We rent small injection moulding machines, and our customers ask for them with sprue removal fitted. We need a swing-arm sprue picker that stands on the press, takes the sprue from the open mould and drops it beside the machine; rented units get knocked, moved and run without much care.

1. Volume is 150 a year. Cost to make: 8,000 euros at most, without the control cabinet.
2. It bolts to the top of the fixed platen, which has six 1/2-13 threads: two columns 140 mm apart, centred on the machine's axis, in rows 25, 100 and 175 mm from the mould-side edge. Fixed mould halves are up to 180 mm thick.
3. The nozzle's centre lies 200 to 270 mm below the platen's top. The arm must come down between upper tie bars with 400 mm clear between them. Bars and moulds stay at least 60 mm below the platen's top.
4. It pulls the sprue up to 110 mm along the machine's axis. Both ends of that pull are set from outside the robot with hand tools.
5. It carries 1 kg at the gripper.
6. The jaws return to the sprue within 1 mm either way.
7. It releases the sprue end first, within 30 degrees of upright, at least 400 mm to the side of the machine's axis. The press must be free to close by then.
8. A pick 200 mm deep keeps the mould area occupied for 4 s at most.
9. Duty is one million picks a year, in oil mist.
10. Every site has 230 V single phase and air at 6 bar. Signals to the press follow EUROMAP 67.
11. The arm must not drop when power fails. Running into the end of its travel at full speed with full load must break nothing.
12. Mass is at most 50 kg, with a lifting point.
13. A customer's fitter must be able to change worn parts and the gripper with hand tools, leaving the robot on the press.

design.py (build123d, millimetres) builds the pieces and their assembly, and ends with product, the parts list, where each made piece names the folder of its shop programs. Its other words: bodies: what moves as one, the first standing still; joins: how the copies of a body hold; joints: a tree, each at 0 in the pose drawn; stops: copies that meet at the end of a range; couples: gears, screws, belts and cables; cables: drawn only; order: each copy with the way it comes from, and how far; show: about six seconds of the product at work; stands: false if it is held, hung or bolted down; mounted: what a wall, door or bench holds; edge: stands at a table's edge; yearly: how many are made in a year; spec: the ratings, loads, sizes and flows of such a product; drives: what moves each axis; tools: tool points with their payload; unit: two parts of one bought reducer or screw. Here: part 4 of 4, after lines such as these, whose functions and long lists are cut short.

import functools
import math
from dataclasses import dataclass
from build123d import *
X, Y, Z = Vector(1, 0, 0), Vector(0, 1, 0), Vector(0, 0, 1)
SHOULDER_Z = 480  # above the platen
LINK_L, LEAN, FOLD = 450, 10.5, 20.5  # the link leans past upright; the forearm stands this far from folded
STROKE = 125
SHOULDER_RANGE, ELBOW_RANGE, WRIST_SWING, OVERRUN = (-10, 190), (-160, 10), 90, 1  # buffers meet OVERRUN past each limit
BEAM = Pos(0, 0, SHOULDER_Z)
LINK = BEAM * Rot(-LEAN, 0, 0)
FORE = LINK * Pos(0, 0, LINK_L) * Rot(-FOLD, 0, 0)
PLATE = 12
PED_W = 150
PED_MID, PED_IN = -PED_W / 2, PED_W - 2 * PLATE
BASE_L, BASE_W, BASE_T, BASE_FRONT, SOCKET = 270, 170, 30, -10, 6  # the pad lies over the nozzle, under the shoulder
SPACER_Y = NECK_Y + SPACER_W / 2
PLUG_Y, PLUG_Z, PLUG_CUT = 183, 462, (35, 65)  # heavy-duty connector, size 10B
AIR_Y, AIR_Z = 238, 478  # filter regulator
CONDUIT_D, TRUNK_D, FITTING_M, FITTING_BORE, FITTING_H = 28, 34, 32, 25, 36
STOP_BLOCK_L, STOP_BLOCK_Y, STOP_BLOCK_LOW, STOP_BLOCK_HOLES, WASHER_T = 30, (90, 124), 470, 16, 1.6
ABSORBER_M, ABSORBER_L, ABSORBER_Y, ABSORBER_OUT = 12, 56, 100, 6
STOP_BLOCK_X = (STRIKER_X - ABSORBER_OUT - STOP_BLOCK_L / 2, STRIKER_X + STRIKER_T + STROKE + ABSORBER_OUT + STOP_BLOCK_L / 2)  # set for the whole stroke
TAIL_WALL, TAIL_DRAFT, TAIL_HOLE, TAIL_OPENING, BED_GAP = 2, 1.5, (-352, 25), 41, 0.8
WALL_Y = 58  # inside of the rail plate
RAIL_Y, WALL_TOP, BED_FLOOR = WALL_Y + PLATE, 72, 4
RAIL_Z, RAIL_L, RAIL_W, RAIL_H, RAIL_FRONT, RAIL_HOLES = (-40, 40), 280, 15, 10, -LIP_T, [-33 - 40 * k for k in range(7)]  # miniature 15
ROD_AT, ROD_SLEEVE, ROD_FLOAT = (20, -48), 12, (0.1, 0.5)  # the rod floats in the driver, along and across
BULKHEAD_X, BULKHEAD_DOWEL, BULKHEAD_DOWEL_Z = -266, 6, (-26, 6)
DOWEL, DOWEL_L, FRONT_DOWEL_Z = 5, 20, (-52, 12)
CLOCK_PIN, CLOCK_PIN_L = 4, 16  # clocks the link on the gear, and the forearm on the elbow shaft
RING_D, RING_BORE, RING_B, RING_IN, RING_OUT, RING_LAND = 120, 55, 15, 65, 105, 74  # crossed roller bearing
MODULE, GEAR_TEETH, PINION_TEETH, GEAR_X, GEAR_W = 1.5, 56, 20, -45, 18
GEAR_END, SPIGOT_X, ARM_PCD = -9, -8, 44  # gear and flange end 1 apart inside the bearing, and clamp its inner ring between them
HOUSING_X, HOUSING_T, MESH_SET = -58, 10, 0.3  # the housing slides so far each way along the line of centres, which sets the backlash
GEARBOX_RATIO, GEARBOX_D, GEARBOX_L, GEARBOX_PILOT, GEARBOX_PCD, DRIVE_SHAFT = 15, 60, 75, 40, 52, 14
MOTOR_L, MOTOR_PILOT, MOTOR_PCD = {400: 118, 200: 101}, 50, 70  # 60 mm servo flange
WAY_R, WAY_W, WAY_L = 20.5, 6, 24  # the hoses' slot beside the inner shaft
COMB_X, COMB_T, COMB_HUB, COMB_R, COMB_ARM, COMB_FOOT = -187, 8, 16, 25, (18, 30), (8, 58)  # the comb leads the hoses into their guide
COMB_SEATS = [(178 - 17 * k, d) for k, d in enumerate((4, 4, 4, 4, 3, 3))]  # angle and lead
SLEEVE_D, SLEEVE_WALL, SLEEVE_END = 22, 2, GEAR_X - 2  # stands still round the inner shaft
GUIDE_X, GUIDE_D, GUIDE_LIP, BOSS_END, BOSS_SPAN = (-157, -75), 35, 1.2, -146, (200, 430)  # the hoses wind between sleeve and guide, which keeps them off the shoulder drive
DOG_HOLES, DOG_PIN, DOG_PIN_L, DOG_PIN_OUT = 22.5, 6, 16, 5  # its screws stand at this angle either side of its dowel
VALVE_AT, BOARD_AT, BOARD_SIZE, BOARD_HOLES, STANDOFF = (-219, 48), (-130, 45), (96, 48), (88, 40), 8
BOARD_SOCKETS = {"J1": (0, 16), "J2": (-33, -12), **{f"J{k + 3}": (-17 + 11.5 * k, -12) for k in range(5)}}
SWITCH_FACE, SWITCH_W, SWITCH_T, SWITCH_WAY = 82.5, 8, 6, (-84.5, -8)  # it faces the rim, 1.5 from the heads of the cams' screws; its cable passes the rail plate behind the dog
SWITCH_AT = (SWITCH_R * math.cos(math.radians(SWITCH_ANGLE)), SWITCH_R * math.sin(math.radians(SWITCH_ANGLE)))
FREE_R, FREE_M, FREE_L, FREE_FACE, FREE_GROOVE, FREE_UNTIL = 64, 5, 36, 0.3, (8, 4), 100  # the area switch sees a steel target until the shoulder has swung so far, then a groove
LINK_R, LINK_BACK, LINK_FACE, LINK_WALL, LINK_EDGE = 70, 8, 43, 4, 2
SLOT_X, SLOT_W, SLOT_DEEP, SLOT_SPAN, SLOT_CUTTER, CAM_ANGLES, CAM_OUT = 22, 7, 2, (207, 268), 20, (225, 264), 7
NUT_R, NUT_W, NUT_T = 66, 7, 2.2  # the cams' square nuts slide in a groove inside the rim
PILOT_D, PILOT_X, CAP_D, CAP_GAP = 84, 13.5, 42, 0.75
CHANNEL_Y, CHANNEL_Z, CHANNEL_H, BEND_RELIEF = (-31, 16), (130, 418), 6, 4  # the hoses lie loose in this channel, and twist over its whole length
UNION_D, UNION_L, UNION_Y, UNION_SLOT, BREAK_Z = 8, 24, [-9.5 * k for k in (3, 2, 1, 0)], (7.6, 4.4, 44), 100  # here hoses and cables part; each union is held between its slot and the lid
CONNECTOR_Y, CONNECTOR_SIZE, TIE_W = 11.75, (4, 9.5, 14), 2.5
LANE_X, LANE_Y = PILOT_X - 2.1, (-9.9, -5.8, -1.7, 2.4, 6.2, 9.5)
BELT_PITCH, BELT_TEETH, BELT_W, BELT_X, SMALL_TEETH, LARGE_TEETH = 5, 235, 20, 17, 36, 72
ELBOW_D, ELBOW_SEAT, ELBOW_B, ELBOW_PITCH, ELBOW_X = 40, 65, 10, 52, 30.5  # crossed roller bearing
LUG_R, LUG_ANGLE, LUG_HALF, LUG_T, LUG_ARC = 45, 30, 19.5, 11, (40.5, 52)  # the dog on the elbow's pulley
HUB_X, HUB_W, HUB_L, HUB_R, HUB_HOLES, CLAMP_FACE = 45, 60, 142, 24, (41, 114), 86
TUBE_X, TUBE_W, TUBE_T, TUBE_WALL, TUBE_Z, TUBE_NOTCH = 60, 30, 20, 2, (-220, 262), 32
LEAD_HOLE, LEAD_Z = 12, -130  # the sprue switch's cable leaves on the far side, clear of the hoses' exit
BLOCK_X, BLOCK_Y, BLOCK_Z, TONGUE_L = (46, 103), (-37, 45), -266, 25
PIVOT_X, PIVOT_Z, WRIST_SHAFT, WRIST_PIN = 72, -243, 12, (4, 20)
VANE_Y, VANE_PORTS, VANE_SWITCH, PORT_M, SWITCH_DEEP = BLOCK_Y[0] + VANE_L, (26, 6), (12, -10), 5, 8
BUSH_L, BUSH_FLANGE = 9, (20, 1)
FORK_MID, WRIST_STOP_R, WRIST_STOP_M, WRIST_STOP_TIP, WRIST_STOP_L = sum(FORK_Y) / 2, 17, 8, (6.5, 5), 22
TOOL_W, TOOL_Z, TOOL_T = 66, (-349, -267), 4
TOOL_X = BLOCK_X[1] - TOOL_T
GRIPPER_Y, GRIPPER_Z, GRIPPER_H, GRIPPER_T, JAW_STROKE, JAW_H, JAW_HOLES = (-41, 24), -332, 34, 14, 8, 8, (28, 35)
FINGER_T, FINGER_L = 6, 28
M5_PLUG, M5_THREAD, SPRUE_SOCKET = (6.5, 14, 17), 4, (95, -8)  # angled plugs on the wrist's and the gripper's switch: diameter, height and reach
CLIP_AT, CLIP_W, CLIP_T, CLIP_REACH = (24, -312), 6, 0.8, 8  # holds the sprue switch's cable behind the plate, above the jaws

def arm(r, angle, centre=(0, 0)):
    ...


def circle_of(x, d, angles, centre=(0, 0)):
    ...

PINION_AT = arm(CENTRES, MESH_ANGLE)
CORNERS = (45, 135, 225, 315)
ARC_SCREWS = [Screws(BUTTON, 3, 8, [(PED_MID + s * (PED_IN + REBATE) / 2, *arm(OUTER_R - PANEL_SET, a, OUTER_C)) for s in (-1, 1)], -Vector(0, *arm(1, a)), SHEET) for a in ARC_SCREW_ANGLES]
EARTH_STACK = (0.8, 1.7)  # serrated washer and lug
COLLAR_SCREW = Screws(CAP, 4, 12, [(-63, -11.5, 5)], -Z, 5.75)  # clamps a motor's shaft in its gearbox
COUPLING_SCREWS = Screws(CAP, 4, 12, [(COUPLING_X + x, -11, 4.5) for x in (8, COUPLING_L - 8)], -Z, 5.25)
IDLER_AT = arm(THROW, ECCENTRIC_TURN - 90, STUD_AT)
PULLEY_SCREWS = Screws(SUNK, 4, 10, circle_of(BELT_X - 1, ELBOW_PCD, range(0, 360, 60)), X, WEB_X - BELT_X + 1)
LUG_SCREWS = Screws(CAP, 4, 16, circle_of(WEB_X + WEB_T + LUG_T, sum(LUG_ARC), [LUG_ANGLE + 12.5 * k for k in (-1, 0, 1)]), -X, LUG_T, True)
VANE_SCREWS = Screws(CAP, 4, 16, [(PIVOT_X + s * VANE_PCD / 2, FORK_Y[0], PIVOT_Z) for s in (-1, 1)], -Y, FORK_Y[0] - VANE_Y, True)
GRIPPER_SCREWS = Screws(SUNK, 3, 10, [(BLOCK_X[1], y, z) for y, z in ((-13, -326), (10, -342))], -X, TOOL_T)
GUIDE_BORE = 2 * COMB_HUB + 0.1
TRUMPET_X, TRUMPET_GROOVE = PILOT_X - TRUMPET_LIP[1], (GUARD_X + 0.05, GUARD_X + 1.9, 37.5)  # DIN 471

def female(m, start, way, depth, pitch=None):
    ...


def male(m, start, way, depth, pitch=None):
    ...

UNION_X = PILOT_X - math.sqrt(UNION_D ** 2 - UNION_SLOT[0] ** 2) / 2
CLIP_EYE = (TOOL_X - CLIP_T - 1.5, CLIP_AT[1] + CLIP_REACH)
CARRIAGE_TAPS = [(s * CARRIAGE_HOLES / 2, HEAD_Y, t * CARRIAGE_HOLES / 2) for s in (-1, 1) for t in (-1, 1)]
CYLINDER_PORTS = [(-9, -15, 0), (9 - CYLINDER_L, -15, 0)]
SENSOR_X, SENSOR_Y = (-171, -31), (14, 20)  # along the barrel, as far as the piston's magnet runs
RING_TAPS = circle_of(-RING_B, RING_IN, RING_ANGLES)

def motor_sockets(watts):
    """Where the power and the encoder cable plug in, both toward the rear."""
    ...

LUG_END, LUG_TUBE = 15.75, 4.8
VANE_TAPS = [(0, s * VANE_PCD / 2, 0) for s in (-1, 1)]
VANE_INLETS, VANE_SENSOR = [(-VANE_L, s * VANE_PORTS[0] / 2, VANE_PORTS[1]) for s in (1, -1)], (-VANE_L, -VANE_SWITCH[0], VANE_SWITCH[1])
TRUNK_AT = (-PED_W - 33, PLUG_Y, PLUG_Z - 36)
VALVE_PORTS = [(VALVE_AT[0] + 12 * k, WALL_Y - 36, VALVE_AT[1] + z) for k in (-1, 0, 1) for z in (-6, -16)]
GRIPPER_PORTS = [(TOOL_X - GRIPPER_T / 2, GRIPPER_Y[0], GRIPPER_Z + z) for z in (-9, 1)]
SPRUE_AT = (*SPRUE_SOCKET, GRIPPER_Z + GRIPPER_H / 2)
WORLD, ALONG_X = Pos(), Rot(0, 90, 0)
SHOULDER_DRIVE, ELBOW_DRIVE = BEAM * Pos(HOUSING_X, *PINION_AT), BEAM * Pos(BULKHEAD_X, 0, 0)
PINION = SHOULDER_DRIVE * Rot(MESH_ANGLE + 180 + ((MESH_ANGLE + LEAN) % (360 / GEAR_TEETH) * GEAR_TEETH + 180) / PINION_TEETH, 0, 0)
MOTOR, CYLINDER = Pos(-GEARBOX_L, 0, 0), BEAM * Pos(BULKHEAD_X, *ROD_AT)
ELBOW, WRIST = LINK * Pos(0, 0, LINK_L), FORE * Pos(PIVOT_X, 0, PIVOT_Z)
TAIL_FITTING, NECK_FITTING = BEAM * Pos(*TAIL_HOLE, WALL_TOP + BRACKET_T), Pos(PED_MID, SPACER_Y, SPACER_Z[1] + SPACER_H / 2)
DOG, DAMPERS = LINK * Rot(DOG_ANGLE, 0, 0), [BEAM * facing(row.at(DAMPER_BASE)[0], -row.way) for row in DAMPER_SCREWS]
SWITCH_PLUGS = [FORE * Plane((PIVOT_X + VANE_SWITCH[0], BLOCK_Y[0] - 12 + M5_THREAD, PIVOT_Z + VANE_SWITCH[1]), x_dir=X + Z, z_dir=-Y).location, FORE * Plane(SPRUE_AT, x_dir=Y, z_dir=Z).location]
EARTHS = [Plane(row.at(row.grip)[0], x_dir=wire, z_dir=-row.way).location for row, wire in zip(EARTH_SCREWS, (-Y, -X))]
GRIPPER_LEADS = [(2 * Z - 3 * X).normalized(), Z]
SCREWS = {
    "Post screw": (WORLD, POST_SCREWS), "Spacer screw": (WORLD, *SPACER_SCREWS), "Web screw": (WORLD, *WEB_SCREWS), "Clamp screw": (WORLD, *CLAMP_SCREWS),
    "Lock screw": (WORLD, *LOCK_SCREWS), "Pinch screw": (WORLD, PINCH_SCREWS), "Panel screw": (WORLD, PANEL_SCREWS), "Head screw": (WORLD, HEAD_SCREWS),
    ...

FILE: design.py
# ==== Product

COUNT = {"Post": 2, "Post clamp": 2, "Spacer": 2, "Carriage": 4, "Rod nut": 2, "Conduit fitting": 2, "Rail": 2, "Housing dowel": 2, "Front dowel": 2, "Bulkhead dowel": 2, "Gearbox housing": 2,
         "Cylinder fitting": 2, "Sensor clip": 2, "Stop washer": 4, "Board spacer": 4, "Switch cam": 2, "Cam nut": 2, "Shaft key": 2, "Hose union": len(UNION_Y), "Arm connector": 2, "Connector tie": 2,
         "Shoulder damper": 2, "Elbow buffer": 2, "Switch plug": 2, "Earth washer": 2, "Earth lug": 2, "Idler bearing outer ring": 2, "Idler bearing inner ring": 2,
         "Wrist bush": 2, "Wrist stop": 2, "Wrist stop nut": 2, "Wrist throttle": 2, "Gripper elbow": 2, **{name: sum(len(row.spots) for row in rows) for name, (_, *rows) in SCREWS.items()}}


def copies(names):
    """The copies of the pieces named, with commas between; a name with its number is that copy alone."""
    return [copy for name in names.split(", ") for copy in ([name] if name[-1].isdigit() else [f"{name}-{k + 1}" for k in range(COUNT.get(name, 1))])]


def spot(frame, *at):
    return [round(v, 3) for v in (frame * Pos(*at)).position]


def heading(frame, way):
    return [round(v, 5) for v in (frame * Pos(way)).position - frame.position]


def put(names, way=None, travel=0, frame=WORLD, **more):
    return {"put": copies(names) if names[0] != "@" else [names], **({"from": heading(frame, way), "travel": travel} if way else {}), **more}


def led(names, *moves, frame=WORLD):
    return put(names, path=[heading(frame, move) for move in moves])


def drive_in(name, row=0, travel=120):
    frame, *rows = SCREWS[name]
    first = sum(len(r.spots) for r in rows[:row])
    return put(", ".join(copies(name)[first:first + len(rows[row].spots)]), -rows[row].way, travel, frame)


def group(name, *steps):
    return {"group": name, "steps": list(steps)}


def made(name, material, finish, *threads):
    return name, {"folder": name.lower().replace(" ", "_"), "material": material, "finish": finish, **({"threads": list(threads)} if threads else {})}


def unit(name, material, finish, grams, *threads, **more):
    return {"bought": name, "material": material, "finish": finish, "grams": grams, **({"threads": list(threads)} if threads else {}), **more}


def cable(d, finish, *legs):
    """Each leg: a body, its frame, and the corners of the run, each with its bend radius if that is more than the least. A leg without a body is a free loop."""
    corners = [(body, Vector(spot(frame, *p[:3])), p[3] if p[3:] else 3.15 * d) for body, frame, *points in legs for p in points]
    ways = [(b[1] - a[1]).normalized() for a, b in zip(corners, corners[1:])]
    through = [(*corners[0][:2], ways[0])]
    for (body, at, r), before, after in zip(corners[1:], ways, ways[1:]):
        half = math.radians(before.get_angle(after)) / 2
        lead, middle = r * math.tan(half), at + (after - before) * (r * math.tan(half / 2) / 2 / math.cos(half))
        bend = [(body, at - before * lead, before), (body, middle, (before + after).normalized()), (body, at + after * lead, after)]
        through += bend if lead > d else bend[1:2]
    through.append((*corners[-1][:2], ways[-1]))
    return {"d": d, "finish": finish, "through": [[body, spot(WORLD, *at), heading(WORLD, way)] for body, at, way in through if body]}


ALU, STEEL, ALLOY, CASE_STEEL, SHEET_ALU = "aluminium 6061-T6", "steel C45", "alloy steel 42CrMo4", "case-hardening steel 16MnCr5", "aluminium 5052-H32"
TPU = "TPU"  # 95 Shore A
PALE, WHITE, BLACK, TAN, MILKY = "anodised aluminium", "#dcdad4 paint", "#141414 paint", "#c9b58a plastic", "#e4e2d8 plastic"
GEARBOX = "planetary gearbox 60 mm, two stages, 15:1, 44 N m, backlash 6 arcmin, output bearings for 1.8 kN radial"
SERVO = "AC servo motor 60 mm, 230 V, {} W, {} N m, 3000 rpm, with 24 V holding brake {} N m, multi-turn absolute encoder and thermal protector"
SHOULDER_MOTOR, ELBOW_MOTOR = SERVO.format(400, 1.27, 1.3), SERVO.format(200, 0.64, 0.7)
ROLLER_BEARING = "bolted crossed roller bearing 55 x 120 x 15, sealed, static 29.5 kN"
AIR_CYLINDER = "round air cylinder ISO 6432, 25 x 130, plain rear cap, magnetic piston, 295 N at 6 bar"
GRIPPER = "flat parallel air gripper, double-acting twin cylinder of bore 10, 16 mm stroke, 45 N at 6 bar, with sprue switch 24 V on an M5 socket"
ELBOW_BEARING = "crossed roller bearing 40 x 65 x 10, sealed on both sides, split outer ring with grease groove and holes, static 10.6 kN"
WRIST_ACTUATOR = "double-vane rotary air actuator 42 x 40, 100 degrees, keyed shaft 6, 2.5 N m at 6 bar"
STROKE_SENSOR = "magnetic position transmitter for round cylinders, range 128, 24 V, output 0 to 10 V, on two spring clips"
CONNECTOR = "heavy-duty connector size 10B, socket and latched hood, modules for 2 motors 16 A, 2 encoders and 24 V signals"

PIECES = dict([
    made("Base plate", ALU, PALE), made("Post", STEEL, "zinc steel"),
    *[made(name, ALU, PALE) for name in ("Front side plate", "Rear side plate", "Web plate", "Post cap", "Post clamp", "Spacer", "Head plate", "Stop bar", "Bed", "Rail plate", "Front plate", "Shoulder flange", "Hub cap", "Elbow hub", "Clamp cap")],
    made("Stop block", ALU, PALE, female(ABSORBER_M, (STOP_BLOCK_X[0] - STOP_BLOCK_L / 2, ABSORBER_Y, SHOULDER_Z), X, STOP_BLOCK_L, 1)),
    *[made(name, ALU, "aluminium") for name in ("Gear housing", "Bulkhead", "Forearm", "Wrist housing", "Wrist lever", "Tool plate")],
    *[made(name, SHEET_ALU, BLACK) for name in ("Inner panel", "Outer panel", "Rear panel")], *[made(name, SHEET_ALU, "aluminium") for name in ("Pulley guard", "Hose guard")],
    made("Beam cover", SHEET_ALU, WHITE), made("Tail cover", "ABS", WHITE), made("Upper link", ALU, WHITE), made("Link lid", SHEET_ALU, WHITE),
    *[made(name, CASE_STEEL, "steel") for name in ("Shoulder gear", "Pinion")], *[made(name, ALLOY, "steel") for name in ("Inner shaft", "Wrist shaft")], made("Shoulder dog", ALLOY, "blackened steel"),
    *[made(name, STEEL, "blackened steel") for name in ("Driver", "Striker", "Elbow shaft", "Eccentric", "Idler roller", "Switch cam", "Elbow dog")], made("Finger", STEEL, "zinc steel"),
    *[made(name, "mild steel S235", "zinc steel") for name in ("Conduit bracket", "Bearing retainer", "Area target")], made("Elbow buffer", TPU, "black rubber"),
    *[made(name, "acetal (POM)", "white plastic") for name in ("Hose comb", "Hose sleeve", "Hose guide", "Elbow bush")], made("Junction board", "FR4", "green paint")])
PIECES |= {name: rows[0].bought() for name, (_, *rows) in SCREWS.items()}
PIECES |= {
    "Rail": unit("profile rail miniature 15, 280 long", "steel", "steel", 290),
    "Carriage": unit("profile rail carriage miniature 15, long, 6.37 kN", "steel", "steel", 92, *[female(3, p, -Y, 4.5) for p in CARRIAGE_TAPS]),
    "Cylinder barrel": unit(AIR_CYLINDER, "stainless steel", "stainless steel", 260, male(22, (0, 0, 0), X, 22, 1.5), *[female(9.73, p, Y, 7, 0.907) for p in CYLINDER_PORTS]),
    "Cylinder rod": unit(AIR_CYLINDER, "stainless steel", "chrome", 150, male(10, (28, 0, 0), X, 22, 1.25)),
    "Rod nut": {"bought": "ISO4035 M10x1.25"}, "Absorber nut": {"bought": "ISO4035 M12x1"}, "Area switch nut": {"bought": "ISO4035 M5x0.5"}, "Wrist stop nut": {"bought": "ISO4035 M8"},
    "Stop washer": {"bought": "ISO7089 M6"}, "Rod sleeve": unit("spacer sleeve 10.1 x 12 x 10.1", "steel", "steel", 2.6),
    **{name: {"bought": f"ISO2338 {DOWEL}x{DOWEL_L}"} for name in ("Housing dowel", "Front dowel")}, **{name: {"bought": f"ISO2338 {CLOCK_PIN}x{CLOCK_PIN_L}"} for name in ("Arm pin", "Hub pin")},
    "Bulkhead dowel": unit("hardened dowel pin with a thread to draw it, 6 m6 x 20, ISO 8735", "hardened steel, 60 HRC", "ground steel", 3.8),
    "Stroke sensor": unit(STROKE_SENSOR, "PA6", "black plastic", 22), "Sensor clip": unit(STROKE_SENSOR, "PA6", "black plastic", 1, flexible=True),
    "Cylinder fitting": unit("straight push-in fitting G1/8 for 6 mm tube", "brass", "nickel", 14, male(9.73, (0, 0, 0), -Z, 6, 0.907)),
    "Shock absorber": unit("hydraulic shock absorber M12x1 with fixed stop, stroke 10, 9 J", "steel", "blackened steel", 35, male(ABSORBER_M, (4, 0, 0), X, ABSORBER_L - 4, 1)),
    "Socket housing": unit(CONNECTOR, "aluminium", "grey paint", 150), "Plug hood": unit(CONNECTOR, "aluminium", "grey paint", 230, female(FITTING_M, TRUNK_AT, Z, 14, 1.5)),
    "Trunk fitting": unit("straight fitting M32x1.5 for 34 mm corrugated conduit", "PA6", "black plastic", 30, male(FITTING_M, (0, 0, 0), -Z, 12, 1.5)),
    "Filter regulator": unit("filter regulator G1/4, 0.5 to 8 bar, with soft-start valve", "aluminium", "grey paint", 330),
    "Conduit fitting": unit("straight fitting M32x1.5 with cable strain relief, for 28 mm corrugated conduit", "PA6", "black plastic", 22, male(FITTING_M, (0, 0, 0), -Z, 12, 1.5)),
    "Fitting nut": unit("lock nut M32x1.5", "PA6", "black plastic", 4, female(FITTING_M, (0, 0, 0), Z, 6, 1.5)),
    "Shoulder bearing outer ring": unit(ROLLER_BEARING, "steel", "steel", 620), "Shoulder bearing inner ring": unit(ROLLER_BEARING, "steel", "steel", 340, *[female(5, p, X, RING_B) for p in RING_TAPS]),
    "Gearbox housing": unit(GEARBOX, "steel", "blackened steel", 780, *[female(5, p, -X, 10) for p in circle_of(0, GEARBOX_PCD, CORNERS)], *[female(4, p, X, 11) for p in circle_of(-GEARBOX_L, MOTOR_PCD, CORNERS)]),
    "Gearbox output": unit(GEARBOX, "steel", "steel", 240), "Gearbox input": unit(GEARBOX, "steel", "steel", 110, female(4, COLLAR_SCREW.at(COLLAR_SCREW.grip)[0], -Z, 10)),
    "Shoulder motor": unit(SHOULDER_MOTOR, "aluminium", "black paint", 1250), "Shoulder rotor": unit(SHOULDER_MOTOR, "steel", "steel", 400),
    "Elbow motor": unit(ELBOW_MOTOR, "aluminium", "black paint", 1000), "Elbow rotor": unit(ELBOW_MOTOR, "steel", "steel", 280),
    **{name: unit("parallel key DIN 6885 A 5 x 5 x 20", "steel", "steel", 4) for name in ("Gearbox key", "Shaft key")},
    "Coupling": unit("backlash-free jaw coupling 32 x 54, clamping hubs with keyways 14, 16 N m rated, 32 N m peak", "aluminium", "aluminium", 85, *[female(4, p, -Z, 10) for p in COUPLING_SCREWS.at(COUPLING_SCREWS.grip)]),
    "Valve manifold": unit("manifold with three 5/2 solenoid valves 24 V 1 W, the first bistable with two coils and exhaust throttles, silenced", "aluminium", "aluminium", 230),
    "Board spacer": unit("spacer sleeve 3.2 x 6 x 8", "PA6", "white plastic", 0.2),
    "Arm switch": unit("inductive switch 24 V PNP, 3 mm range", "PA6", "black plastic", 12),
    "Area switch": unit("inductive switch M5x0.5, 24 V PNP, 1.5 mm range", "stainless steel", "stainless steel", 5, male(FREE_M, (0, 0, 0), -X, FREE_L, 0.5)),
    "Cam nut": unit("square nut DIN 562 M4", "steel", "zinc steel", 0.6, female(4, (SLOT_X, 0, NUT_R - 0.1), -Z, NUT_T)),
    "Hole plug": unit("hole plug 16 mm, flat head 20, panel 0.8 to 3.2", "PA66", "white plastic", 1), "Connector tie": unit("cable tie 2.5 x 100", "PA66", "white plastic", 0.3, flexible=True),
    "Shoulder damper": unit("axial profile damper 28 x 26, stroke 12, 29 J a stroke, 46 J in an emergency stop, for an M6 screw", "polyester elastomer TPE", "black rubber", 11),
    "Dog pin": {"bought": f"ISO2338 {DOG_PIN}x{DOG_PIN_L}"}, "Grease nipple": unit("drive-in funnel grease nipple, shank 4, head 6", "brass", "brass", 0.5),
    "Hose union": unit("straight push-in union for 4 mm tube, 8 x 24", "PBT", "black plastic", 1.5),
    "Arm connector": unit("flat latching wire-to-wire connector, 6 poles, 1 A, plug and socket", "PA66", "white plastic", 0.6),
    "Switch plug": unit("angled sensor plug M5, 3 poles, moulded on its cable", "PBT", "black plastic", 2, female(5, (0, 0, 0), Z, M5_THREAD, 0.5)),
    "Cable clip": unit("cable clamp for 3 mm cable, 6 wide, for an M3 screw", "PA66", "black plastic", 0.2, flexible=True),
    "Bush circlip": unit("circlip DIN 471 40 x 1.75", "spring steel", "blackened steel", 6, flexible=True),
    "Nose nut": unit("cylinder's nose nut M22x1.5", "steel", "zinc steel", 16, female(22, (0, 0, 0), Z, 8, 1.5)),
    "Earth washer": unit("serrated lock washer DIN 6798 A 5.3", "spring steel", "zinc steel", 0.3), "Earth lug": unit("bare ring terminal 4 mm2, M5", "copper, tinned", "tin", 1.5),
    **{f"{name} bearing {ring} ring": {"bought": f"BEARING {size}"} for name, size in (("Gear", 6903), ("Flange", 6902), ("Idler", 6805)) for ring in ("outer", "inner")},
    **{f"{name} circlip": unit(size, "spring steel", "blackened steel", 2, flexible=True) for name, size in (("Gear", "circlip DIN 472 30 x 1.2"), ("Flange", "circlip DIN 472 28 x 1.2"), ("Idler", "circlip DIN 471 25 x 1.2"))},
    "Pulley spacer": unit("spacer sleeve 15 x 19 x 5.5", "steel", "steel", 5),
    "Drive pulley": unit("timing pulley HTD 5M, 36 teeth, 20 wide, flanged, bore 15 with keyway", "aluminium", "aluminium", 140),
    "Elbow pulley": unit("timing pulley HTD 5M, 72 teeth, 20 wide, webbed, with flange bore", "aluminium", "aluminium", 230,
                         *[female(4, p, X, 6) for p in PULLEY_SCREWS.at(PULLEY_SCREWS.grip)], *[female(4, p, -X, 11) for p in LUG_SCREWS.at(LUG_T)]),
    "Belt": unit("timing belt HTD 5M, 1175 long, 20 wide, steel cord", "rubber", "black rubber", 110),
    "Elbow bearing outer ring": unit(ELBOW_BEARING, "bearing steel", "steel", 93), "Elbow bearing inner ring": unit(ELBOW_BEARING, "bearing steel", "steel", 67),
    **{f"{name} grommet": unit("edge grommet strip for 2 mm walls, cut to length", "rubber EPDM", "black rubber", 0.5) for name in ("Window", "Exit")},
    "Lead grommet": unit("rubber grommet for a 12 mm hole, 12 x 8, 2 mm panel", "rubber EPDM", "black rubber", 1, flexible=True),
    "Wrist actuator": unit(WRIST_ACTUATOR, "aluminium", "aluminium", 150, *[female(VANE_SCREWS.m, p, -X, 8) for p in VANE_TAPS], *[female(PORT_M, p, X, 5) for p in VANE_INLETS], female(5, VANE_SENSOR, X, SWITCH_DEEP + 0.6, 0.5)),
    "Wrist vane": unit(WRIST_ACTUATOR, "steel", "steel", 40),
    "Wrist pin": unit("slotted spring pin 4 x 20, heavy, ISO 8752", "spring steel", "blackened steel", 1.2),
    "Wrist stop": unit("stop screw M8 x 22 with a polyurethane tip", "steel", "blackened steel", 7, male(WRIST_STOP_M, (0, 0, WRIST_STOP_TIP[1]), Z, WRIST_STOP_L)),
    "Wrist bush": unit("flanged plain bush 12 x 14 x 9, flange 20, plastic", "acetal (POM)", "grey plastic", 0.8),
    "Wrist throttle": unit("push-in elbow with throttle M5, 4 mm tube", "brass", "nickel", 6, male(PORT_M, (0, 0, 0), -Z, 3.75)),

    "Wrist switch": unit("magnetic switch M5x0.5, 24 V PNP, with M5 socket", "stainless steel", "stainless steel", 3, male(5, (0, 0, 0), -Z, SWITCH_DEEP, 0.5), male(5, (0, 0, 12), -Z, M5_THREAD, 0.5)),
    "Gripper body": unit(GRIPPER, "aluminium", "aluminium", 105, *[female(3, p, Y, 4) for p in GRIPPER_PORTS], *[female(3, p, -X, 8) for p in GRIPPER_SCREWS.at(TOOL_T)], male(5, SPRUE_AT, Z, M5_THREAD, 0.5)),
    "Gripper jaw": unit(GRIPPER, "steel", "steel", 12, *[female(3, (TOOL_X - GRIPPER_T + FINGER_T, y, 0), X, 6) for y in JAW_HOLES]),
    "Gripper elbow": unit("push-in elbow M3, 4 mm tube", "PBT", "black plastic", 2, male(3, (0, 0, 0), -Z, 2.25))}

BODIES = {
    "base": copies("Base plate"),
    "beam": copies("Bed, Rail plate, Front plate, Gear housing, Bulkhead, Beam cover, Tail cover, Conduit bracket, Conduit fitting-2, Fitting nut, Earth washer-2, Earth lug-2, Earth screw-2, Nose nut, Rail, Housing dowel, Front dowel, Bulkhead dowel, Shoulder bearing outer ring, Gearbox housing, "
                   "Shoulder motor, Elbow motor, Cylinder barrel, Stroke sensor, Sensor clip, Cylinder fitting, Striker, Hose comb, Hose sleeve, Hose guide, Shoulder damper, Valve manifold, Junction board, Board spacer, Arm switch, Area switch, Area switch nut, "
                   + ", ".join(name for name, (frame, *_) in SCREWS.items() if frame is BEAM)),
    "pinion": copies("Pinion, Pinion screw, Gearbox output-1, Gearbox key-1"),
    "shoulder rotor": copies("Shoulder rotor, Gearbox input-1, Shoulder collar screw"),
    "elbow rotor": copies("Elbow rotor, Gearbox input-2, Elbow collar screw"),
    "upper arm": copies("Upper link, Link lid, Shoulder flange, Area target, Shoulder gear, Shoulder dog, Dog pin, Shoulder bearing inner ring, Gear bearing outer ring, Gear circlip, Flange bearing outer ring, Flange circlip, "
                        "Switch cam, Belt, Eccentric, Idler bearing inner ring, Idler circlip, Elbow bearing outer ring, Bearing retainer, Arm pin, Cam nut, Pulley guard, Hose guard, Hole plug, "
                        "Elbow bush, Bush circlip, Hose union, Arm connector, Connector tie, Elbow buffer, Grease nipple, Shoulder dog screw, Target screw, "
                        "Gear screw, Arm screw, Flange screw, Lid screw, Idler screw, Cam screw, Pulley guard screw, Hose guard screw, Retainer screw"),
    "inner shaft": copies("Inner shaft, Gearbox output-2, Gearbox key-2, Shaft key, Coupling, Coupling screw, Gear bearing inner ring, Flange bearing inner ring, Pulley spacer, Drive pulley, Hub cap, Cap screw"),
    "idler": copies("Idler roller, Idler bearing outer ring"),
    "forearm": copies("Forearm, Window grommet, Exit grommet, Lead grommet, Elbow shaft, Elbow pulley, Elbow dog, Elbow dog screw, Elbow bearing inner ring, Hub pin, Elbow hub, Clamp cap, Wrist housing, Wrist actuator, "
                      "Wrist bush, Wrist stop, Wrist stop nut, Wrist throttle, Wrist switch, Switch plug-1, Pulley screw, Hub screw, Tube screw, Tongue screw with thread lock, Actuator screw"),
    "hand": copies("Tool plate, Wrist vane, Wrist shaft, Wrist pin, Wrist lever, Gripper body, Gripper elbow, Switch plug-2, Cable clip, Tool screw, Gripper screw, Clip screw"),
    "upper jaw": copies("Gripper jaw-1, Finger-1, Finger screw-1, Finger screw-2"),
    "lower jaw": copies("Gripper jaw-2, Finger-2, Finger screw-3, Finger screw-4")}


def joint(name, kind, on, moves, frame, at, way=X, span=None):
    return {"name": name, "type": kind, "on": on, "moves": moves, "at": spot(frame, *at), "axis": heading(frame, way), **({"range": list(span)} if span else {})}


JOINTS = [
    joint("strip", "slide", "base", "beam", BEAM, (PED_MID, RAIL_Y + RAIL_H / 2, 0), span=(0, STROKE)),
    joint("shoulder", "hinge", "beam", "upper arm", BEAM, (-RING_B / 2, 0, 0), span=SHOULDER_RANGE),
    joint("elbow", "hinge", "upper arm", "forearm", ELBOW, (ELBOW_X + ELBOW_B / 2, 0, 0), span=ELBOW_RANGE),
    joint("wrist", "hinge", "forearm", "hand", WRIST, (0, FORK_MID, 0), Y, (0, WRIST_SWING)) | {"after": {"elbow": -90}},  # it swings once the arm has unfolded
    joint("upper jaw", "slide", "hand", "upper jaw", FORE, (TOOL_X - 5, GRIPPER_Y[1] - 4, GRIPPER_Z), -Z, (0, JAW_STROKE)),
    joint("lower jaw", "slide", "hand", "lower jaw", FORE, (TOOL_X - 5, GRIPPER_Y[1] - 4, GRIPPER_Z), Z, (0, JAW_STROKE)),
    joint("pinion", "hinge", "beam", "pinion", SHOULDER_DRIVE, (0, 0, 0)),
    joint("shoulder rotor", "hinge", "beam", "shoulder rotor", SHOULDER_DRIVE * MOTOR, (0, 0, 0)),
    joint("inner shaft", "hinge", "upper arm", "inner shaft", LINK, (0, 0, 0)),
    joint("elbow rotor", "hinge", "beam", "elbow rotor", ELBOW_DRIVE * MOTOR, (0, 0, 0)),
    joint("idler", "hinge", "upper arm", "idler", LINK, (BELT_X + BELT_W / 2, *IDLER_AT))]

# The strip's stops are set from outside, valves and board are reached under the covers, the wiring room under the outer panel, and the belt's tensioner under the link's lid.
# To change the belt, take off the link's lid and part the four unions and the connector; slacken the coupling and draw its key. Six arm screws, reached through the housing's window,
# then free the arm, while gear, bearing and the beam's hoses stay in place. Gripper and wrist unplug at the head.
# The mesh is set last: the housing's screws are slackened, and it is slid on its dowels against a 0.04 shim at the gear's tightest place.
# The shoulder motor comes out once the bulkhead has been drawn back along the bed's pocket.
ORDER = [
    group("elbow", put("Elbow shaft"), put("Hub pin", X, 30), put("Elbow pulley", X, 60), drive_in("Pulley screw"), put("Elbow dog", X, 50), drive_in("Elbow dog screw")),
    group("tensioner", put("Idler roller"), put("Idler bearing outer ring-1, Idler bearing inner ring-1", -X, 20), put("Idler bearing outer ring-2, Idler bearing inner ring-2", X, 20),
          put("Eccentric", X, 40), put("Idler circlip", -X, 20)),
    group("flange", put("Shoulder flange"), put("Flange bearing outer ring, Flange bearing inner ring", -X, 30), put("Flange circlip", -X, 20), put("Arm pin", -X, 20), put("Area target", -X, 20), drive_in("Target screw"),
          *[step for k, a in enumerate(CAM_ANGLES) for step in (put(f"Cam nut-{k + 1}", -Vector(0, *arm(1, a)), 12, LINK), put(f"Switch cam-{k + 1}", Vector(0, *arm(1, a)), 50, LINK), drive_in("Cam screw", k))],
          put("Pulley guard", X, 30), drive_in("Pulley guard screw"), put("Inner shaft", -X, 60), put("Pulley spacer", X, 40), put("Shaft key-2", Y, 10, LINK), put("Drive pulley", X, 40),
          put("Hub cap", X, 30), drive_in("Cap screw"), put("Belt", in_place="wound")),  # the endless belt is hung slack on its small pulley
    group("link", put("Upper link"), put("Elbow bearing outer ring, Elbow bearing inner ring", -X, 40), put("Bearing retainer", -X, 40), drive_in("Retainer screw"), put("Elbow buffer", -X, 40), put("Grease nipple", X, 20),
          put("@elbow", -X, 60), put("Elbow hub", X, 30), drive_in("Hub screw"), put("@flange", -X, 50), drive_in("Flange screw", travel=300), put("@tensioner", -X, 40), drive_in("Idler screw"),
          group("guard", put("Hose guard"), put("Elbow bush", -X, 20), put("Bush circlip", X, 20), put("Arm connector-1", -X, 20), put("Arm connector-2", -X, 20), put("Connector tie", in_place="tied")),
          put("@guard", -X, 30), drive_in("Hose guard screw"), put("Hose union", -X, 20), put("Link lid", -X, 20), drive_in("Lid screw"), put("Hole plug", -Y, 20, LINK)),
    group("gear", put("Shoulder gear"), put("Gear bearing outer ring, Gear bearing inner ring", -X, 20), put("Gear circlip", -X, 20), put("Dog pin", -X, 30)),
    group("shoulder gearbox", put("Gearbox housing-1, Gearbox output-1, Gearbox input-1"), put("Gearbox key-1", Y, 60, PINION), put("Pinion", X, 40), drive_in("Pinion screw")),
    group("gear housing", put("Gear housing"), *[step for k, place in enumerate(DAMPERS) for step in (put(f"Shoulder damper-{k + 1}", Z, 40, place), drive_in("Damper screw", k))],
          put("@shoulder gearbox", -X, 50), drive_in("Shoulder gearbox screw")),
    group("comb", put("Hose comb"), put("Hose sleeve", X, 20), drive_in("Sleeve screw"), put("Hose guide", X, 120), drive_in("Guide screw")),
    group("elbow gearbox", put("Gearbox housing-2, Gearbox output-2, Gearbox input-2"), put("Gearbox key-2", Y, 60, LINK)),
    group("bulkhead", put("Bulkhead"), put("@elbow gearbox", -X, 50), drive_in("Elbow gearbox screw"), put("Elbow motor, Elbow rotor", -X, 50), drive_in("Motor screw", 1, 150), drive_in("Elbow collar screw"),
          put("Cylinder barrel, Cylinder rod", -X, 200), put("Nose nut", X, 200), put("Stroke sensor, Sensor clip", Y, 60), put("Cylinder fitting", -Y, 50), put("Rod nut-1", X, 30), put("Rod sleeve", X, 30)),
    group("bracket", put("Conduit bracket"), put("Conduit fitting-2", Z, 30), put("Fitting nut", -Z, 20)),
    group("front plate", put("Front plate"), put("Front dowel", -X, 30), put("Housing dowel", -X, 30), put("Area switch", -X, 50), put("Area switch nut", -X, 20), drive_in("Grease plug"), put("Arm switch", X, 20), drive_in("Switch screw")),
    group("rear plate", put("Rear side plate"), put("Earth washer-1", X, 20), put("Earth lug-1", X, 20), drive_in("Earth screw", 0), put("Stop bar", -X, 20), drive_in("Stop bar screw")),
    *[group(f"stop {k}", put(f"Stop block-{k}"), put(f"Shock absorber-{k}", way, 50), put(f"Absorber nut-{k}", way, 30)) for k, way in ((1, -X), (2, X))],
    group("head", put("Wrist housing"), led("Wrist bush-1", BUSH_L * Y, -40 * Z, frame=FORE), led("Wrist bush-2", -(BUSH_L - 0.5) * Y, -40 * Z, frame=FORE),
          put("Wrist actuator, Wrist vane", -Y, 70, FORE), drive_in("Actuator screw"), put("Wrist lever", -Z, 50, FORE), put("Wrist shaft", Y, 50, FORE), put("Wrist pin", Z, 70, FORE),
          put("Wrist stop", Z, 50, FORE), put("Wrist stop nut", Z, 30, FORE), put("Wrist throttle, Wrist switch", -Y, 20, FORE), put("Switch plug-1", -Y, 20, FORE),
          put("Tool plate", X, 20), drive_in("Tool screw"), put("Cable clip", -X, 20), drive_in("Clip screw"),
          group("gripper", put("Gripper body, Gripper jaw-1, Gripper jaw-2"), put("Finger-1, Finger-2", -X, 20), drive_in("Finger screw", 0), drive_in("Finger screw", 1), put("Gripper elbow", -Y, 20, FORE), put("Switch plug-2", Z, 20, FORE)),
          put("@gripper", -X, 70), drive_in("Gripper screw"), put("Forearm", Z, 40, FORE), drive_in("Tongue screw with thread lock"),
          put("Window grommet", -X, 30), put("Exit grommet", -Y, 20, FORE), put("Lead grommet", Y, 20, FORE)),
    group("beam", put("Rail plate"), put("Rail", Y, 20), drive_in("Rail screw"), put("Carriage-1, Carriage-3", -X, 310), put("Carriage-2, Carriage-4", -X, 230),
          put("@front plate", X, 40), drive_in("Front screw"), put("Shoulder bearing outer ring, Shoulder bearing inner ring", X, 60), drive_in("Ring screw"),
          led("@gear", -60 * X, 200 * Z), drive_in("Gear screw", travel=300), put("Shoulder dog", -X, 300), drive_in("Shoulder dog screw", travel=300),
          put("@link", X, 300), drive_in("Arm screw", travel=300), put("@gear housing", -X, 300), drive_in("Housing screw", travel=300),
          led("Driver", -100 * X, -32 * Y, -120 * Z), put("@comb", -X, 260), drive_in("Comb screw", travel=200), put("Shaft key-1", Y, 20, LINK),
          led("Shoulder motor, Shoulder rotor", -35 * X, -80 * Y), drive_in("Motor screw", 0, 400), drive_in("Shoulder collar screw"), put("Coupling", -X, 320),
          put("@bulkhead", -X, 220), put("Bulkhead dowel", Y, 40), drive_in("Bulkhead screw"), drive_in("Coupling screw"),
          led("Rod nut-2", 6.5 * X, 20 * Z), put("Valve manifold", -Y, 150), drive_in("Valve screw", travel=200), put("Board spacer", -Y, 150), put("Junction board", -Y, 150), drive_in("Board screw", travel=200),
          put("Earth washer-2", -Y, 150), put("Earth lug-2", -Y, 150), drive_in("Earth screw", 1, 150), put("@bracket", Z, 50), drive_in("Bracket screw"), put("Bed", -Z, 30), drive_in("Bed screw"), drive_in("Nose screw"),
          put("Beam cover", Z, 170), drive_in("Cover screw", 0), drive_in("Cover screw", 1), put("Tail cover", Z, 190), drive_in("Tail screw", 0), drive_in("Tail screw", 1),
          put("Head plate", Y, 20), drive_in("Carriage screw"), drive_in("Driver screw"), put("Spacer", Y, 20), drive_in("Head screw"), put("Conduit fitting-1", Z, 40),
          put("Front side plate", Y, 240), drive_in("Spacer screw", 0), put("Web plate", -Z, 180), drive_in("Web screw", 0), put("Post cap", Z, 150), drive_in("Post cap screw")),
    group("stand", put("Base plate"), put("Post", Z, 20), drive_in("Post screw"), put("Post clamp-1", Z, 200), put("Post clamp-2", Z, 50), drive_in("Pinch screw")),  # the posts line up the clamps before these are screwed to the pedestal
    put("@stand"), put("@beam", Z, 200), drive_in("Clamp screw", 0), put("Inner panel", -X, 500), put("@rear plate", -X, 400), drive_in("Spacer screw", 1, 400), drive_in("Web screw", 1), drive_in("Clamp screw", 1),
    drive_in("Lock screw", 0), drive_in("Lock screw", 1, 400), put("Rear panel", Y, 60), drive_in("Panel screw"),
    put("Striker", Y, 80), drive_in("Striker screw"), put("@stop 1", -Z, 100), put("@stop 2", -Z, 100), put("Stop washer", Z, 20), drive_in("Stop block screw"),
    put("Socket housing, Plug hood", -X, 400), put("Filter regulator", -X, 400), drive_in("Socket screw", travel=400), drive_in("Regulator screw", travel=400), put("Trunk fitting", -Z, 200),
    put("Outer panel", (2 * Y + Z).normalized(), 120), *[drive_in("Arc screw", k) for k in range(len(ARC_SCREWS))],
    put("@head", X, 60), put("Clamp cap", X, 60), drive_in("Tube screw")]

# Electrics. The cabinet, which stands apart, holds the mains breaker, both servo drives, the 24 V supply, the safety relay, the air's dump valve and the EUROMAP 67 link.
# 230 V, 2.8 A rated, limited to 4 A (70 N m at the joint) and 1400 rpm (200 degrees a second there) by the shoulder drive: shoulder motor, 3 x 0.5 mm2 and earth, with its brake pair (24 V, 0.3 A, from the drive's brake output).
# 230 V, 1.6 A rated, limited to 2.3 A (26 N m at the joint) by the elbow drive: elbow motor, 3 x 0.5 mm2 and earth, with its brake pair (24 V, 0.3 A).
# 5 V, 0.1 A from each drive: its absolute encoder, by a shielded cable of its own.
# Earth: 4 mm2 from the connector to a screw on the pedestal and to one on the beam, whose washers bite through the anodising. The arm carries only 24 V.
# 24 V, 1 A from the supply: signal cable, 12 x 0.25 mm2, to J1 of the junction board, where the switches' supply is fused at 0.5 A.
#   J2 feeds the four valve coils (42 mA each) from the control's outputs; J3 to J7 feed the stroke sensor and the area, wrist, sprue and arm switches, and return their signals.
#   The wrist's and the sprue switch's cables part at a six-pole connector in the link, and end in M5 plugs.
#   The area switch is on only while the upper link stands clear of the mould; the press gets "mould area free" only from that switch and both encoders together.
#   The arm switch gives a pulse at each cam, against which the control checks the shoulder's encoder. The stroke sensor is taught both ends whenever the stop blocks are set.
# The stop button, on the hand terminal and through EUROMAP 67, drops the safety relay: the drives lose torque, the brakes close and the dump valve vents the air.
# Air, 6 bar: dump valve, soft-start valve, filter regulator, manifold; its valves work the strip cylinder, the wrist and the gripper. The strip's valve stays where it is without power.
# The robot works inside the machine's guard.
NECK_X, SOCKET_Y = PED_MID, WALL_Y - STANDOFF - 1.6 - 7
SOCKETS = {name: (BOARD_AT[0] + u, SOCKET_Y, BOARD_AT[1] + v) for name, (u, v) in BOARD_SOCKETS.items()}
LEADS = [(5, "green rubber"), (7, "orange rubber"), (5, "green rubber"), (7, "orange rubber"), (7, "grey rubber"), (6, "#2a62b0 plastic")]
EARTH, LUG_ENDS = "#9ab52a plastic", [spot(place, LUG_END, 0, EARTH_STACK[0] + LUG_TUBE / 2) for place in EARTHS]
LANES = [arm(8.3, 180 + 60 * k) for k in range(6)]  # their places in the conduit
(POWER_X, POWER_Y, POWER_Z), (ENCODER_X, ENCODER_Y, ENCODER_Z) = [Vector(HOUSING_X - GEARBOX_L, *PINION_AT) + p for p in motor_sockets(400)]
BEAM_RUNS = [[(-360, 25, 37), (-406, 9, 37)],  # elbow encoder
             [(-356, 18, 38), (-375, -7, 38)],  # elbow motor
             [(-348, 18, 42), (-318, -42, 38), (-275, ENCODER_Y, ENCODER_Z), (ENCODER_X, ENCODER_Y, ENCODER_Z)],  # shoulder encoder
             [(-344, 25, 46), (-260, -30, 44), (-212, POWER_Y, POWER_Z), (POWER_X, POWER_Y, POWER_Z)],  # shoulder motor
             [(-348, 32, 50), (-270, 10, 59), (SOCKETS["J1"][0], 10, SOCKETS["J1"][2]), SOCKETS["J1"]],  # signals
             [(-356, 32, 48), (-290, 50, 42), (VALVE_AT[0] - 30, 50, 42)]]  # air


def pedestal_run(u, v, air=False):
    z = 486 + v
    start = [(PLATE - PED_W + 2, AIR_Y, AIR_Z), (NECK_X + u, AIR_Y, z)] if air else [(-PED_W, PLUG_Y + u, z - 10), (NECK_X + u, PLUG_Y + u, z, 29.5 + u)]
    return "base", WORLD, *start, (NECK_X + u, SPACER_Y + v, z, 29.5 - v)


def arch(u, v):
    """The conduit's loop from the pedestal to the tail, which takes up the strip stroke."""
    return ("base", NECK_FITTING, (u, v, 12), (u, v, 70, 88), (u - 122, v - 48, 173, 100)), ("beam", TAIL_FITTING, (u, v, 172, 98), (u, v, 12))


def at_break(k, side):
    """Where a lead meets its union or the connector, after a short straight."""
    x, y, half = (UNION_X, UNION_Y[k], UNION_L / 2) if k < len(UNION_Y) else (LANE_X, CONNECTOR_Y + 3.4 * (k - len(UNION_Y) - 0.5), CONNECTOR_SIZE[2])
    return [(LANE_X, y, BREAK_Z + side * (half + 8)), (x, y, BREAK_Z + side * half)][::-side]


def shoulder_run(k):
    """Through a seat of the comb, winding between sleeve and guide, through gear and flange, and behind the pulley guard to the break."""
    (angle, d), y, r, low = COMB_SEATS[k], LANE_Y[k], WAY_R + 1, (SLEEVE_D + GUIDE_BORE) / 4
    z, leaves = math.sqrt(r * r - y * y), angle + 90 - (COMB_SEATS[0][0] + COMB_SEATS[-1][0]) / 2
    wound = leaves - LEAN - angle
    return [("beam", BEAM, *[(x, *arm(r, angle)) for x in (COMB_X - 5 * d, COMB_X + COMB_T / 2, COMB_X + COMB_T + 4)], (GUIDE_X[0] - 4, *arm(low, angle)), (BOSS_END + 3, *arm(low, angle), 45)),
            (None, BEAM, ((BOSS_END + GUIDE_X[1]) / 2, *arm(low / math.cos(math.radians(wound / 2)), angle + wound / 2))),
            ("upper arm", LINK, (GUIDE_X[1] - 5, *arm(low, leaves), 45), (GUIDE_X[1] + 4, *arm(low, leaves)), (GEAR_X - 6, y, z), (GEAR_END, y, max(z, WAY_R - 0.3)), (LANE_X, y, r), (LANE_X, y, PILOT_D / 2 + 4), *at_break(k, -1))]


def elbow_run(k, u, v):
    """From the break along the guard's channel, over the bush and through the elbow shaft."""
    x = TRUMPET_X - 2.05
    return [("upper arm", LINK, *at_break(k, 1), (x, LANE_Y[k], CHANNEL_Z[0] + 40, 100), (x, LANE_Y[k], CHANNEL_Z[1] - 40, 300), (x, u, LINK_L + v, 14.5 - v / 2), (LINK_FACE - 12, u, LINK_L + v)),
            ("forearm", FORE, (HUB_X + 5, u, v))]


UP_X, DOWN_X, SPARE_Z = 64.5, 75.5, 130  # the tubes run to the forearm's tail along one wall and back along the other; the cables turn back between them


def wrist_spare(k):
    """A wrist tube's way round the forearm's tail, which slackens as the forearm is drawn out."""
    y, top = -4.4 + 4.4 * k, 284 + 8 * k
    return [(69.5, y, -2.2), (69.5, y, 45), *[(UP_X, -7.5 + 4.5 * k, z) for z in (90, 105, SPARE_Z + 10)], (UP_X + 7 * k, -9.5 + 5 * k, TUBE_Z[1] - 12),
            (63 + 4 * k, -14 - 2 * k, top), (78 - 3 * k, 12 + 4 * k, top), *[(DOWN_X, 4.5 * k, z) for z in (TUBE_Z[1] - 40, TUBE_Z[1] - 55, -45, -60)]]


def switch_spare(k):
    """A switch cable's U inside the forearm, which pays out as the forearm is drawn out."""
    x = 71.5 - 3.2 * k
    return [(x, 4.4, -2.2 + 4.4 * k), (x, 10.5, SPARE_Z), *[(x, -10.5, z) for z in (SPARE_Z, -5, -15)]]


def from_valve(k, y, *more):
    x, _, z = VALVE_PORTS[k]
    return "beam", BEAM, VALVE_PORTS[k], (x, y, z), *more


def from_board(name, y, *more):
    x, _, z = SOCKETS[name]
    return "beam", BEAM, SOCKETS[name], (x, y, z), *more


STRIP_INLETS = [(BULKHEAD_X + x, ROD_AT[0] + y - 19, ROD_AT[1]) for x, y, _ in CYLINDER_PORTS]
WRIST_INLETS = [(PIVOT_X + s * VANE_PORTS[0] / 2, BLOCK_Y[0] - 9, PIVOT_Z + VANE_PORTS[1] + 15) for s in (-1, 1)]
PLUG_LEAD = [(M5_PLUG[2] + out, 0, M5_PLUG[1] - M5_PLUG[0] / 2) for out in (7, 0)]
CABLES = [
    cable(TRUNK_D, "black plastic", ("base", WORLD, (TRUNK_AT[0], PLUG_Y, TRUNK_AT[2] - 12), (TRUNK_AT[0], PLUG_Y, 318), (-430, PLUG_Y, 255, 600), (-640, PLUG_Y, 222))),  # it runs on to the cabinet with all the leads in it
    cable(CONDUIT_D, "#26262a plastic", *arch(0, 0)),  # a corrugated conduit
    *[cable(*LEADS[k], pedestal_run(*LANES[k], k == 5), *arch(*LANES[k]), ("beam", BEAM, (TAIL_HOLE[0] + LANES[k][0], TAIL_HOLE[1] + LANES[k][1], run[0][2]), *run[1:])) for k, run in enumerate(BEAM_RUNS)],
    cable(4, EARTH, ("base", WORLD, (-PED_W, PLUG_Y - 6, LUG_ENDS[0][2]), (LUG_ENDS[0][0], PLUG_Y - 6, LUG_ENDS[0][2]), LUG_ENDS[0])),
    cable(4, EARTH, pedestal_run(0, 0), *arch(0, 0), ("beam", WORLD, (*TAIL_HOLE, LUG_ENDS[1][2]), (-322, *LUG_ENDS[1][1:]), LUG_ENDS[1])),
    cable(6, "#2a62b0 plastic", from_valve(0, -25, (-265, -52, 30), (STRIP_INLETS[0][0], -52, ROD_AT[1]), STRIP_INLETS[0])),
    cable(6, "black plastic", from_valve(1, -12, (-280, -50, 40), (-340, -52, -40), (STRIP_INLETS[1][0], -35, ROD_AT[1]), STRIP_INLETS[1])),
    *[cable(4, finish, from_valve(port, y), *shoulder_run(k)) for k, (finish, port, y) in enumerate(((MILKY, 2, -8), (TAN, 4, -6), (MILKY, 3, -4), (TAN, 5, 8)))],
    cable(4, MILKY, *elbow_run(0, -4.4, -2.2), ("forearm", FORE, *wrist_spare(0), (66.5, -1, -115), (66.5, -6, -160), (66.5, -27, -173), (WRIST_INLETS[0][0], WRIST_INLETS[0][1], -190), WRIST_INLETS[0])),
    cable(4, MILKY, *elbow_run(2, 0, -2.2), ("forearm", FORE, *wrist_spare(1), (73, 0, -156), (73, -27, -168), (WRIST_INLETS[1][0], WRIST_INLETS[1][1], -190), WRIST_INLETS[1])),
    *[cable(4, TAN, *elbow_run(1 + 2 * k, -4.4 + 4.4 * k, 2.2),
            ("forearm", FORE, (65, -4.4 + 4.4 * k, 2.2), (UP_X, 2 + 4.5 * k, 45), (UP_X, 2 + 8.5 * k, SPARE_Z + 20), (UP_X + 4.5 * k, 9, TUBE_Z[1] - 12), (66 + 4 * k, 16, 296 - 8 * k), (73 + 2 * k, -12 - 2 * k, 296 - 8 * k), (DOWN_X, -9 + 4.5 * k, TUBE_Z[1] - 40),
             *[(DOWN_X, -9 + 4.5 * k, z) for z in (TUBE_Z[1] - 55, -85, -100)], (68 + 4.5 * k, -6, -174), (69.5 + 5 * k, -46, -200, 25), (69.5 + 5 * k, -46, PIVOT_Z, 30)),
            ("hand", FORE, *[tuple(Vector(GRIPPER_PORTS[k]) - 7 * Y + GRIPPER_LEADS[k] * out) for out in (20, 11)])) for k in (0, 1)],
    cable(3, "black plastic", from_board("J5", 28, (-164, 6, 42), (COMB_X - 15, -10, 42)), *shoulder_run(4)),  # both switch cables are made for torsion, 360 degrees a metre
    cable(3, "black plastic", from_board("J6", 24, (-164, 12, 46), (COMB_X - 15, 0, 46)), *shoulder_run(5)),
    cable(3, "black plastic", *elbow_run(4, 4.4, -2.2), ("forearm", FORE, *switch_spare(0), (70, -10.5, -100), (70, -4, -156), (72, -30, -164), (96, -41, -212)), ("forearm", SWITCH_PLUGS[0], *PLUG_LEAD)),
    cable(3, "black plastic", *elbow_run(5, 4.4, 2.2), ("forearm", FORE, *switch_spare(1), (68, 4, -60), (70, 4, LEAD_Z), (70, 32, LEAD_Z), (82, 62, -210)), (None, FORE, (80, 72, -250)),
          ("hand", FORE, (70, 76, -290), (70, 58, -308), (79, 48, -305), *[(CLIP_EYE[0], CLIP_AT[0] + u, CLIP_EYE[1]) for u in (13, 4, -4, -7)]), ("hand", SWITCH_PLUGS[1], PLUG_LEAD[1])),
    cable(3, "black plastic", from_board("J3", 16, (-174, 16, 50), (-280, 16, 50), (-280, 42, 25), (-280, 37, ROD_AT[1]), (BULKHEAD_X + SENSOR_X[1], 37, ROD_AT[1]))),
    cable(3, "black plastic", from_board("J4", 26, (-95, 26, FREE_R), (-65, 0, FREE_R), (FREE_FACE - FREE_L, 0, FREE_R))),
    cable(3, "black plastic", from_board("J7", 28, (SWITCH_WAY[0], 30, SWITCH_WAY[1]), (SWITCH_WAY[0], SWITCH_AT[0] + 1, SWITCH_WAY[1]), (-45, *SWITCH_AT), (0, *SWITCH_AT))),
    cable(4, "grey plastic", from_board("J2", 24, (VALVE_AT[0] + 17, 30, 50)))]

product = {
    "name": "Swing arm sprue picker robot, two servo axes with pneumatic strip stroke, wrist and gripper",
    "yearly": 150,
    "pieces": PIECES,
    "bodies": BODIES,
    "joins": [*[[f"Post-{k}", f"Post clamp-{n}", "clamp"] for k in (1, 2) for n in (1, 2)],
              ["Coupling-1", "Inner shaft-1", "clamp"], ["Coupling-1", "Gearbox output-2", "clamp"],
              ["Gearbox input-1", "Shoulder rotor-1", "clamp"], ["Gearbox input-2", "Elbow rotor-1", "clamp"], *[[name, "Cylinder barrel-1", "clamp"] for name in copies("Sensor clip")],
              *[[pin, seat_of, "press"] for pins, seat_of in (("Housing dowel, Front dowel", "Front plate-1"), ("Bulkhead dowel", "Rail plate-1"), ("Arm pin", "Shoulder flange-1"), ("Hub pin", "Elbow shaft-1"),
                                                              ("Wrist bush", "Wrist housing-1"), ("Wrist pin", "Wrist lever-1"), ("Wrist pin", "Wrist shaft-1")) for pin in copies(pins)],
              ["Dog pin-1", "Shoulder gear-1", "press"], ["Bush circlip-1", "Elbow bush-1", "snap"], ["Grease nipple-1", "Upper link-1", "press"], *[[name, "Upper link-1", "glue"] for name in copies("Elbow buffer")],
              *[[f"Idler bearing outer ring-{k}", "Idler roller-1", "press"] for k in (1, 2)], ["Hole plug-1", "Upper link-1", "snap"],
              *[[f"Connector tie-{k}", held, "tie"] for k in (1, 2) for held in ("Hose guard-1", f"Arm connector-{k}")],
              *[[name, "Forearm-1", "glue"] for name in copies("Window grommet, Exit grommet")]],
    "joints": JOINTS,
    "stops": [{"joint": "strip", "at": 0, "between": ["Shock absorber-1", "Striker-1"]}, {"joint": "strip", "at": STROKE, "between": ["Shock absorber-2", "Striker-1"]},
              {"joint": "wrist", "at": 0, "between": ["Wrist stop-1", "Wrist lever-1"]}, {"joint": "wrist", "at": WRIST_SWING, "between": ["Wrist stop-2", "Wrist lever-1"]}],
    "couples": [{"follows": "pinion", "drive": "shoulder", "ratio": -GEAR_TEETH / PINION_TEETH, "between": ["Pinion-1", "Shoulder gear-1"]},
                {"follows": "shoulder rotor", "drive": "pinion", "ratio": GEARBOX_RATIO, "between": ["Gearbox input-1", "Gearbox output-1"], "unit": True},
                {"follows": "inner shaft", "drive": "elbow", "between": ["Drive pulley-1", "Elbow pulley-1"], "belt": "Belt-1"},
                {"follows": "elbow rotor", "drive": "inner shaft", "ratio": GEARBOX_RATIO, "between": ["Gearbox input-2", "Gearbox output-2"], "unit": True},  # the shoulder's angle adds to the shaft's
                {"follows": "idler", "drive": "elbow", "between": ["Idler roller-1", "Elbow pulley-1"], "belt": "Belt-1", "crossed": True}],
    "drives": [{"joint": "strip", "by": ["Cylinder barrel-1", "Cylinder rod-1"], "rated": 247, "peak": 247, "speed": 500},
               {"joint": "shoulder", "by": ["Shoulder motor-1", "Shoulder rotor-1"], "rated": 42, "peak": 70, "speed": 200, "brake": True},
               {"joint": "elbow", "by": ["Elbow motor-1", "Elbow rotor-1"], "rated": 16, "peak": 26, "speed": 500, "brake": True, "with": "shoulder"},
               {"joint": "wrist", "by": ["Wrist actuator-1", "Wrist vane-1"], "rated": 2.5, "peak": 2.5, "speed": 300},
               *[{"joint": name, "by": ["Gripper body-1", f"Gripper jaw-{k}"], "rated": 45, "peak": 45, "speed": 80} for k, name in ((1, "upper jaw"), (2, "lower jaw"))]],  # one valve works both jaws, which the gripper keeps in step
    "tools": [{"on": "Tool plate-1", "at": spot(FORE, BLOCK_X[1], 0, sum(TOOL_Z) / 2), "payload_kg": 1}],
    "cables": CABLES,
    "order": ORDER,
    "show": [{"move": {"shoulder": 142.5, "elbow": -32.5}, "seconds": 1.1}, {"move": {"shoulder": 148.5, "elbow": -61}, "seconds": 0.25}, {"move": {"shoulder": 165, "elbow": -106.5}, "seconds": 0.35},  # down into the mould, over the nozzle
             {"move": {"strip": STROKE}, "seconds": 0.5}, {"move": {"upper jaw": 6, "lower jaw": 6}, "seconds": 0.2}, {"move": {"strip": 0}, "seconds": 0.5},
             {"move": {"shoulder": 148.5, "elbow": -61}, "seconds": 0.35}, {"move": {"shoulder": 142.5, "elbow": -32.5}, "seconds": 0.25}, {"move": {"shoulder": 10, "elbow": -100}, "seconds": 1.1},
             {"move": {"wrist": WRIST_SWING}, "seconds": 0.4}, {"move": {"upper jaw": 0, "lower jaw": 0}, "seconds": 0.2}, {"move": {"wrist": 0}, "seconds": 0.4},
             {"move": {"shoulder": 0, "elbow": 0}, "seconds": 0.7}],
    "stands": False, "mounted": ["Base plate-1"], "edge": [1, 0, BASE_FRONT],  # the platen's edge; for a thick mould the plate is bolted one or two rows out and overhangs it
    "spec": {"grams": 39000,
             "volts": 230, "watts": 600,  # of the motors; the board, valves, brakes and switches have 24 V from the cabinet
             "loads": [{"joint": "shoulder", "newton_metres": 70}, {"joint": "elbow", "newton_metres": 26}, {"joint": "wrist", "newton_metres": 2.5}]}}
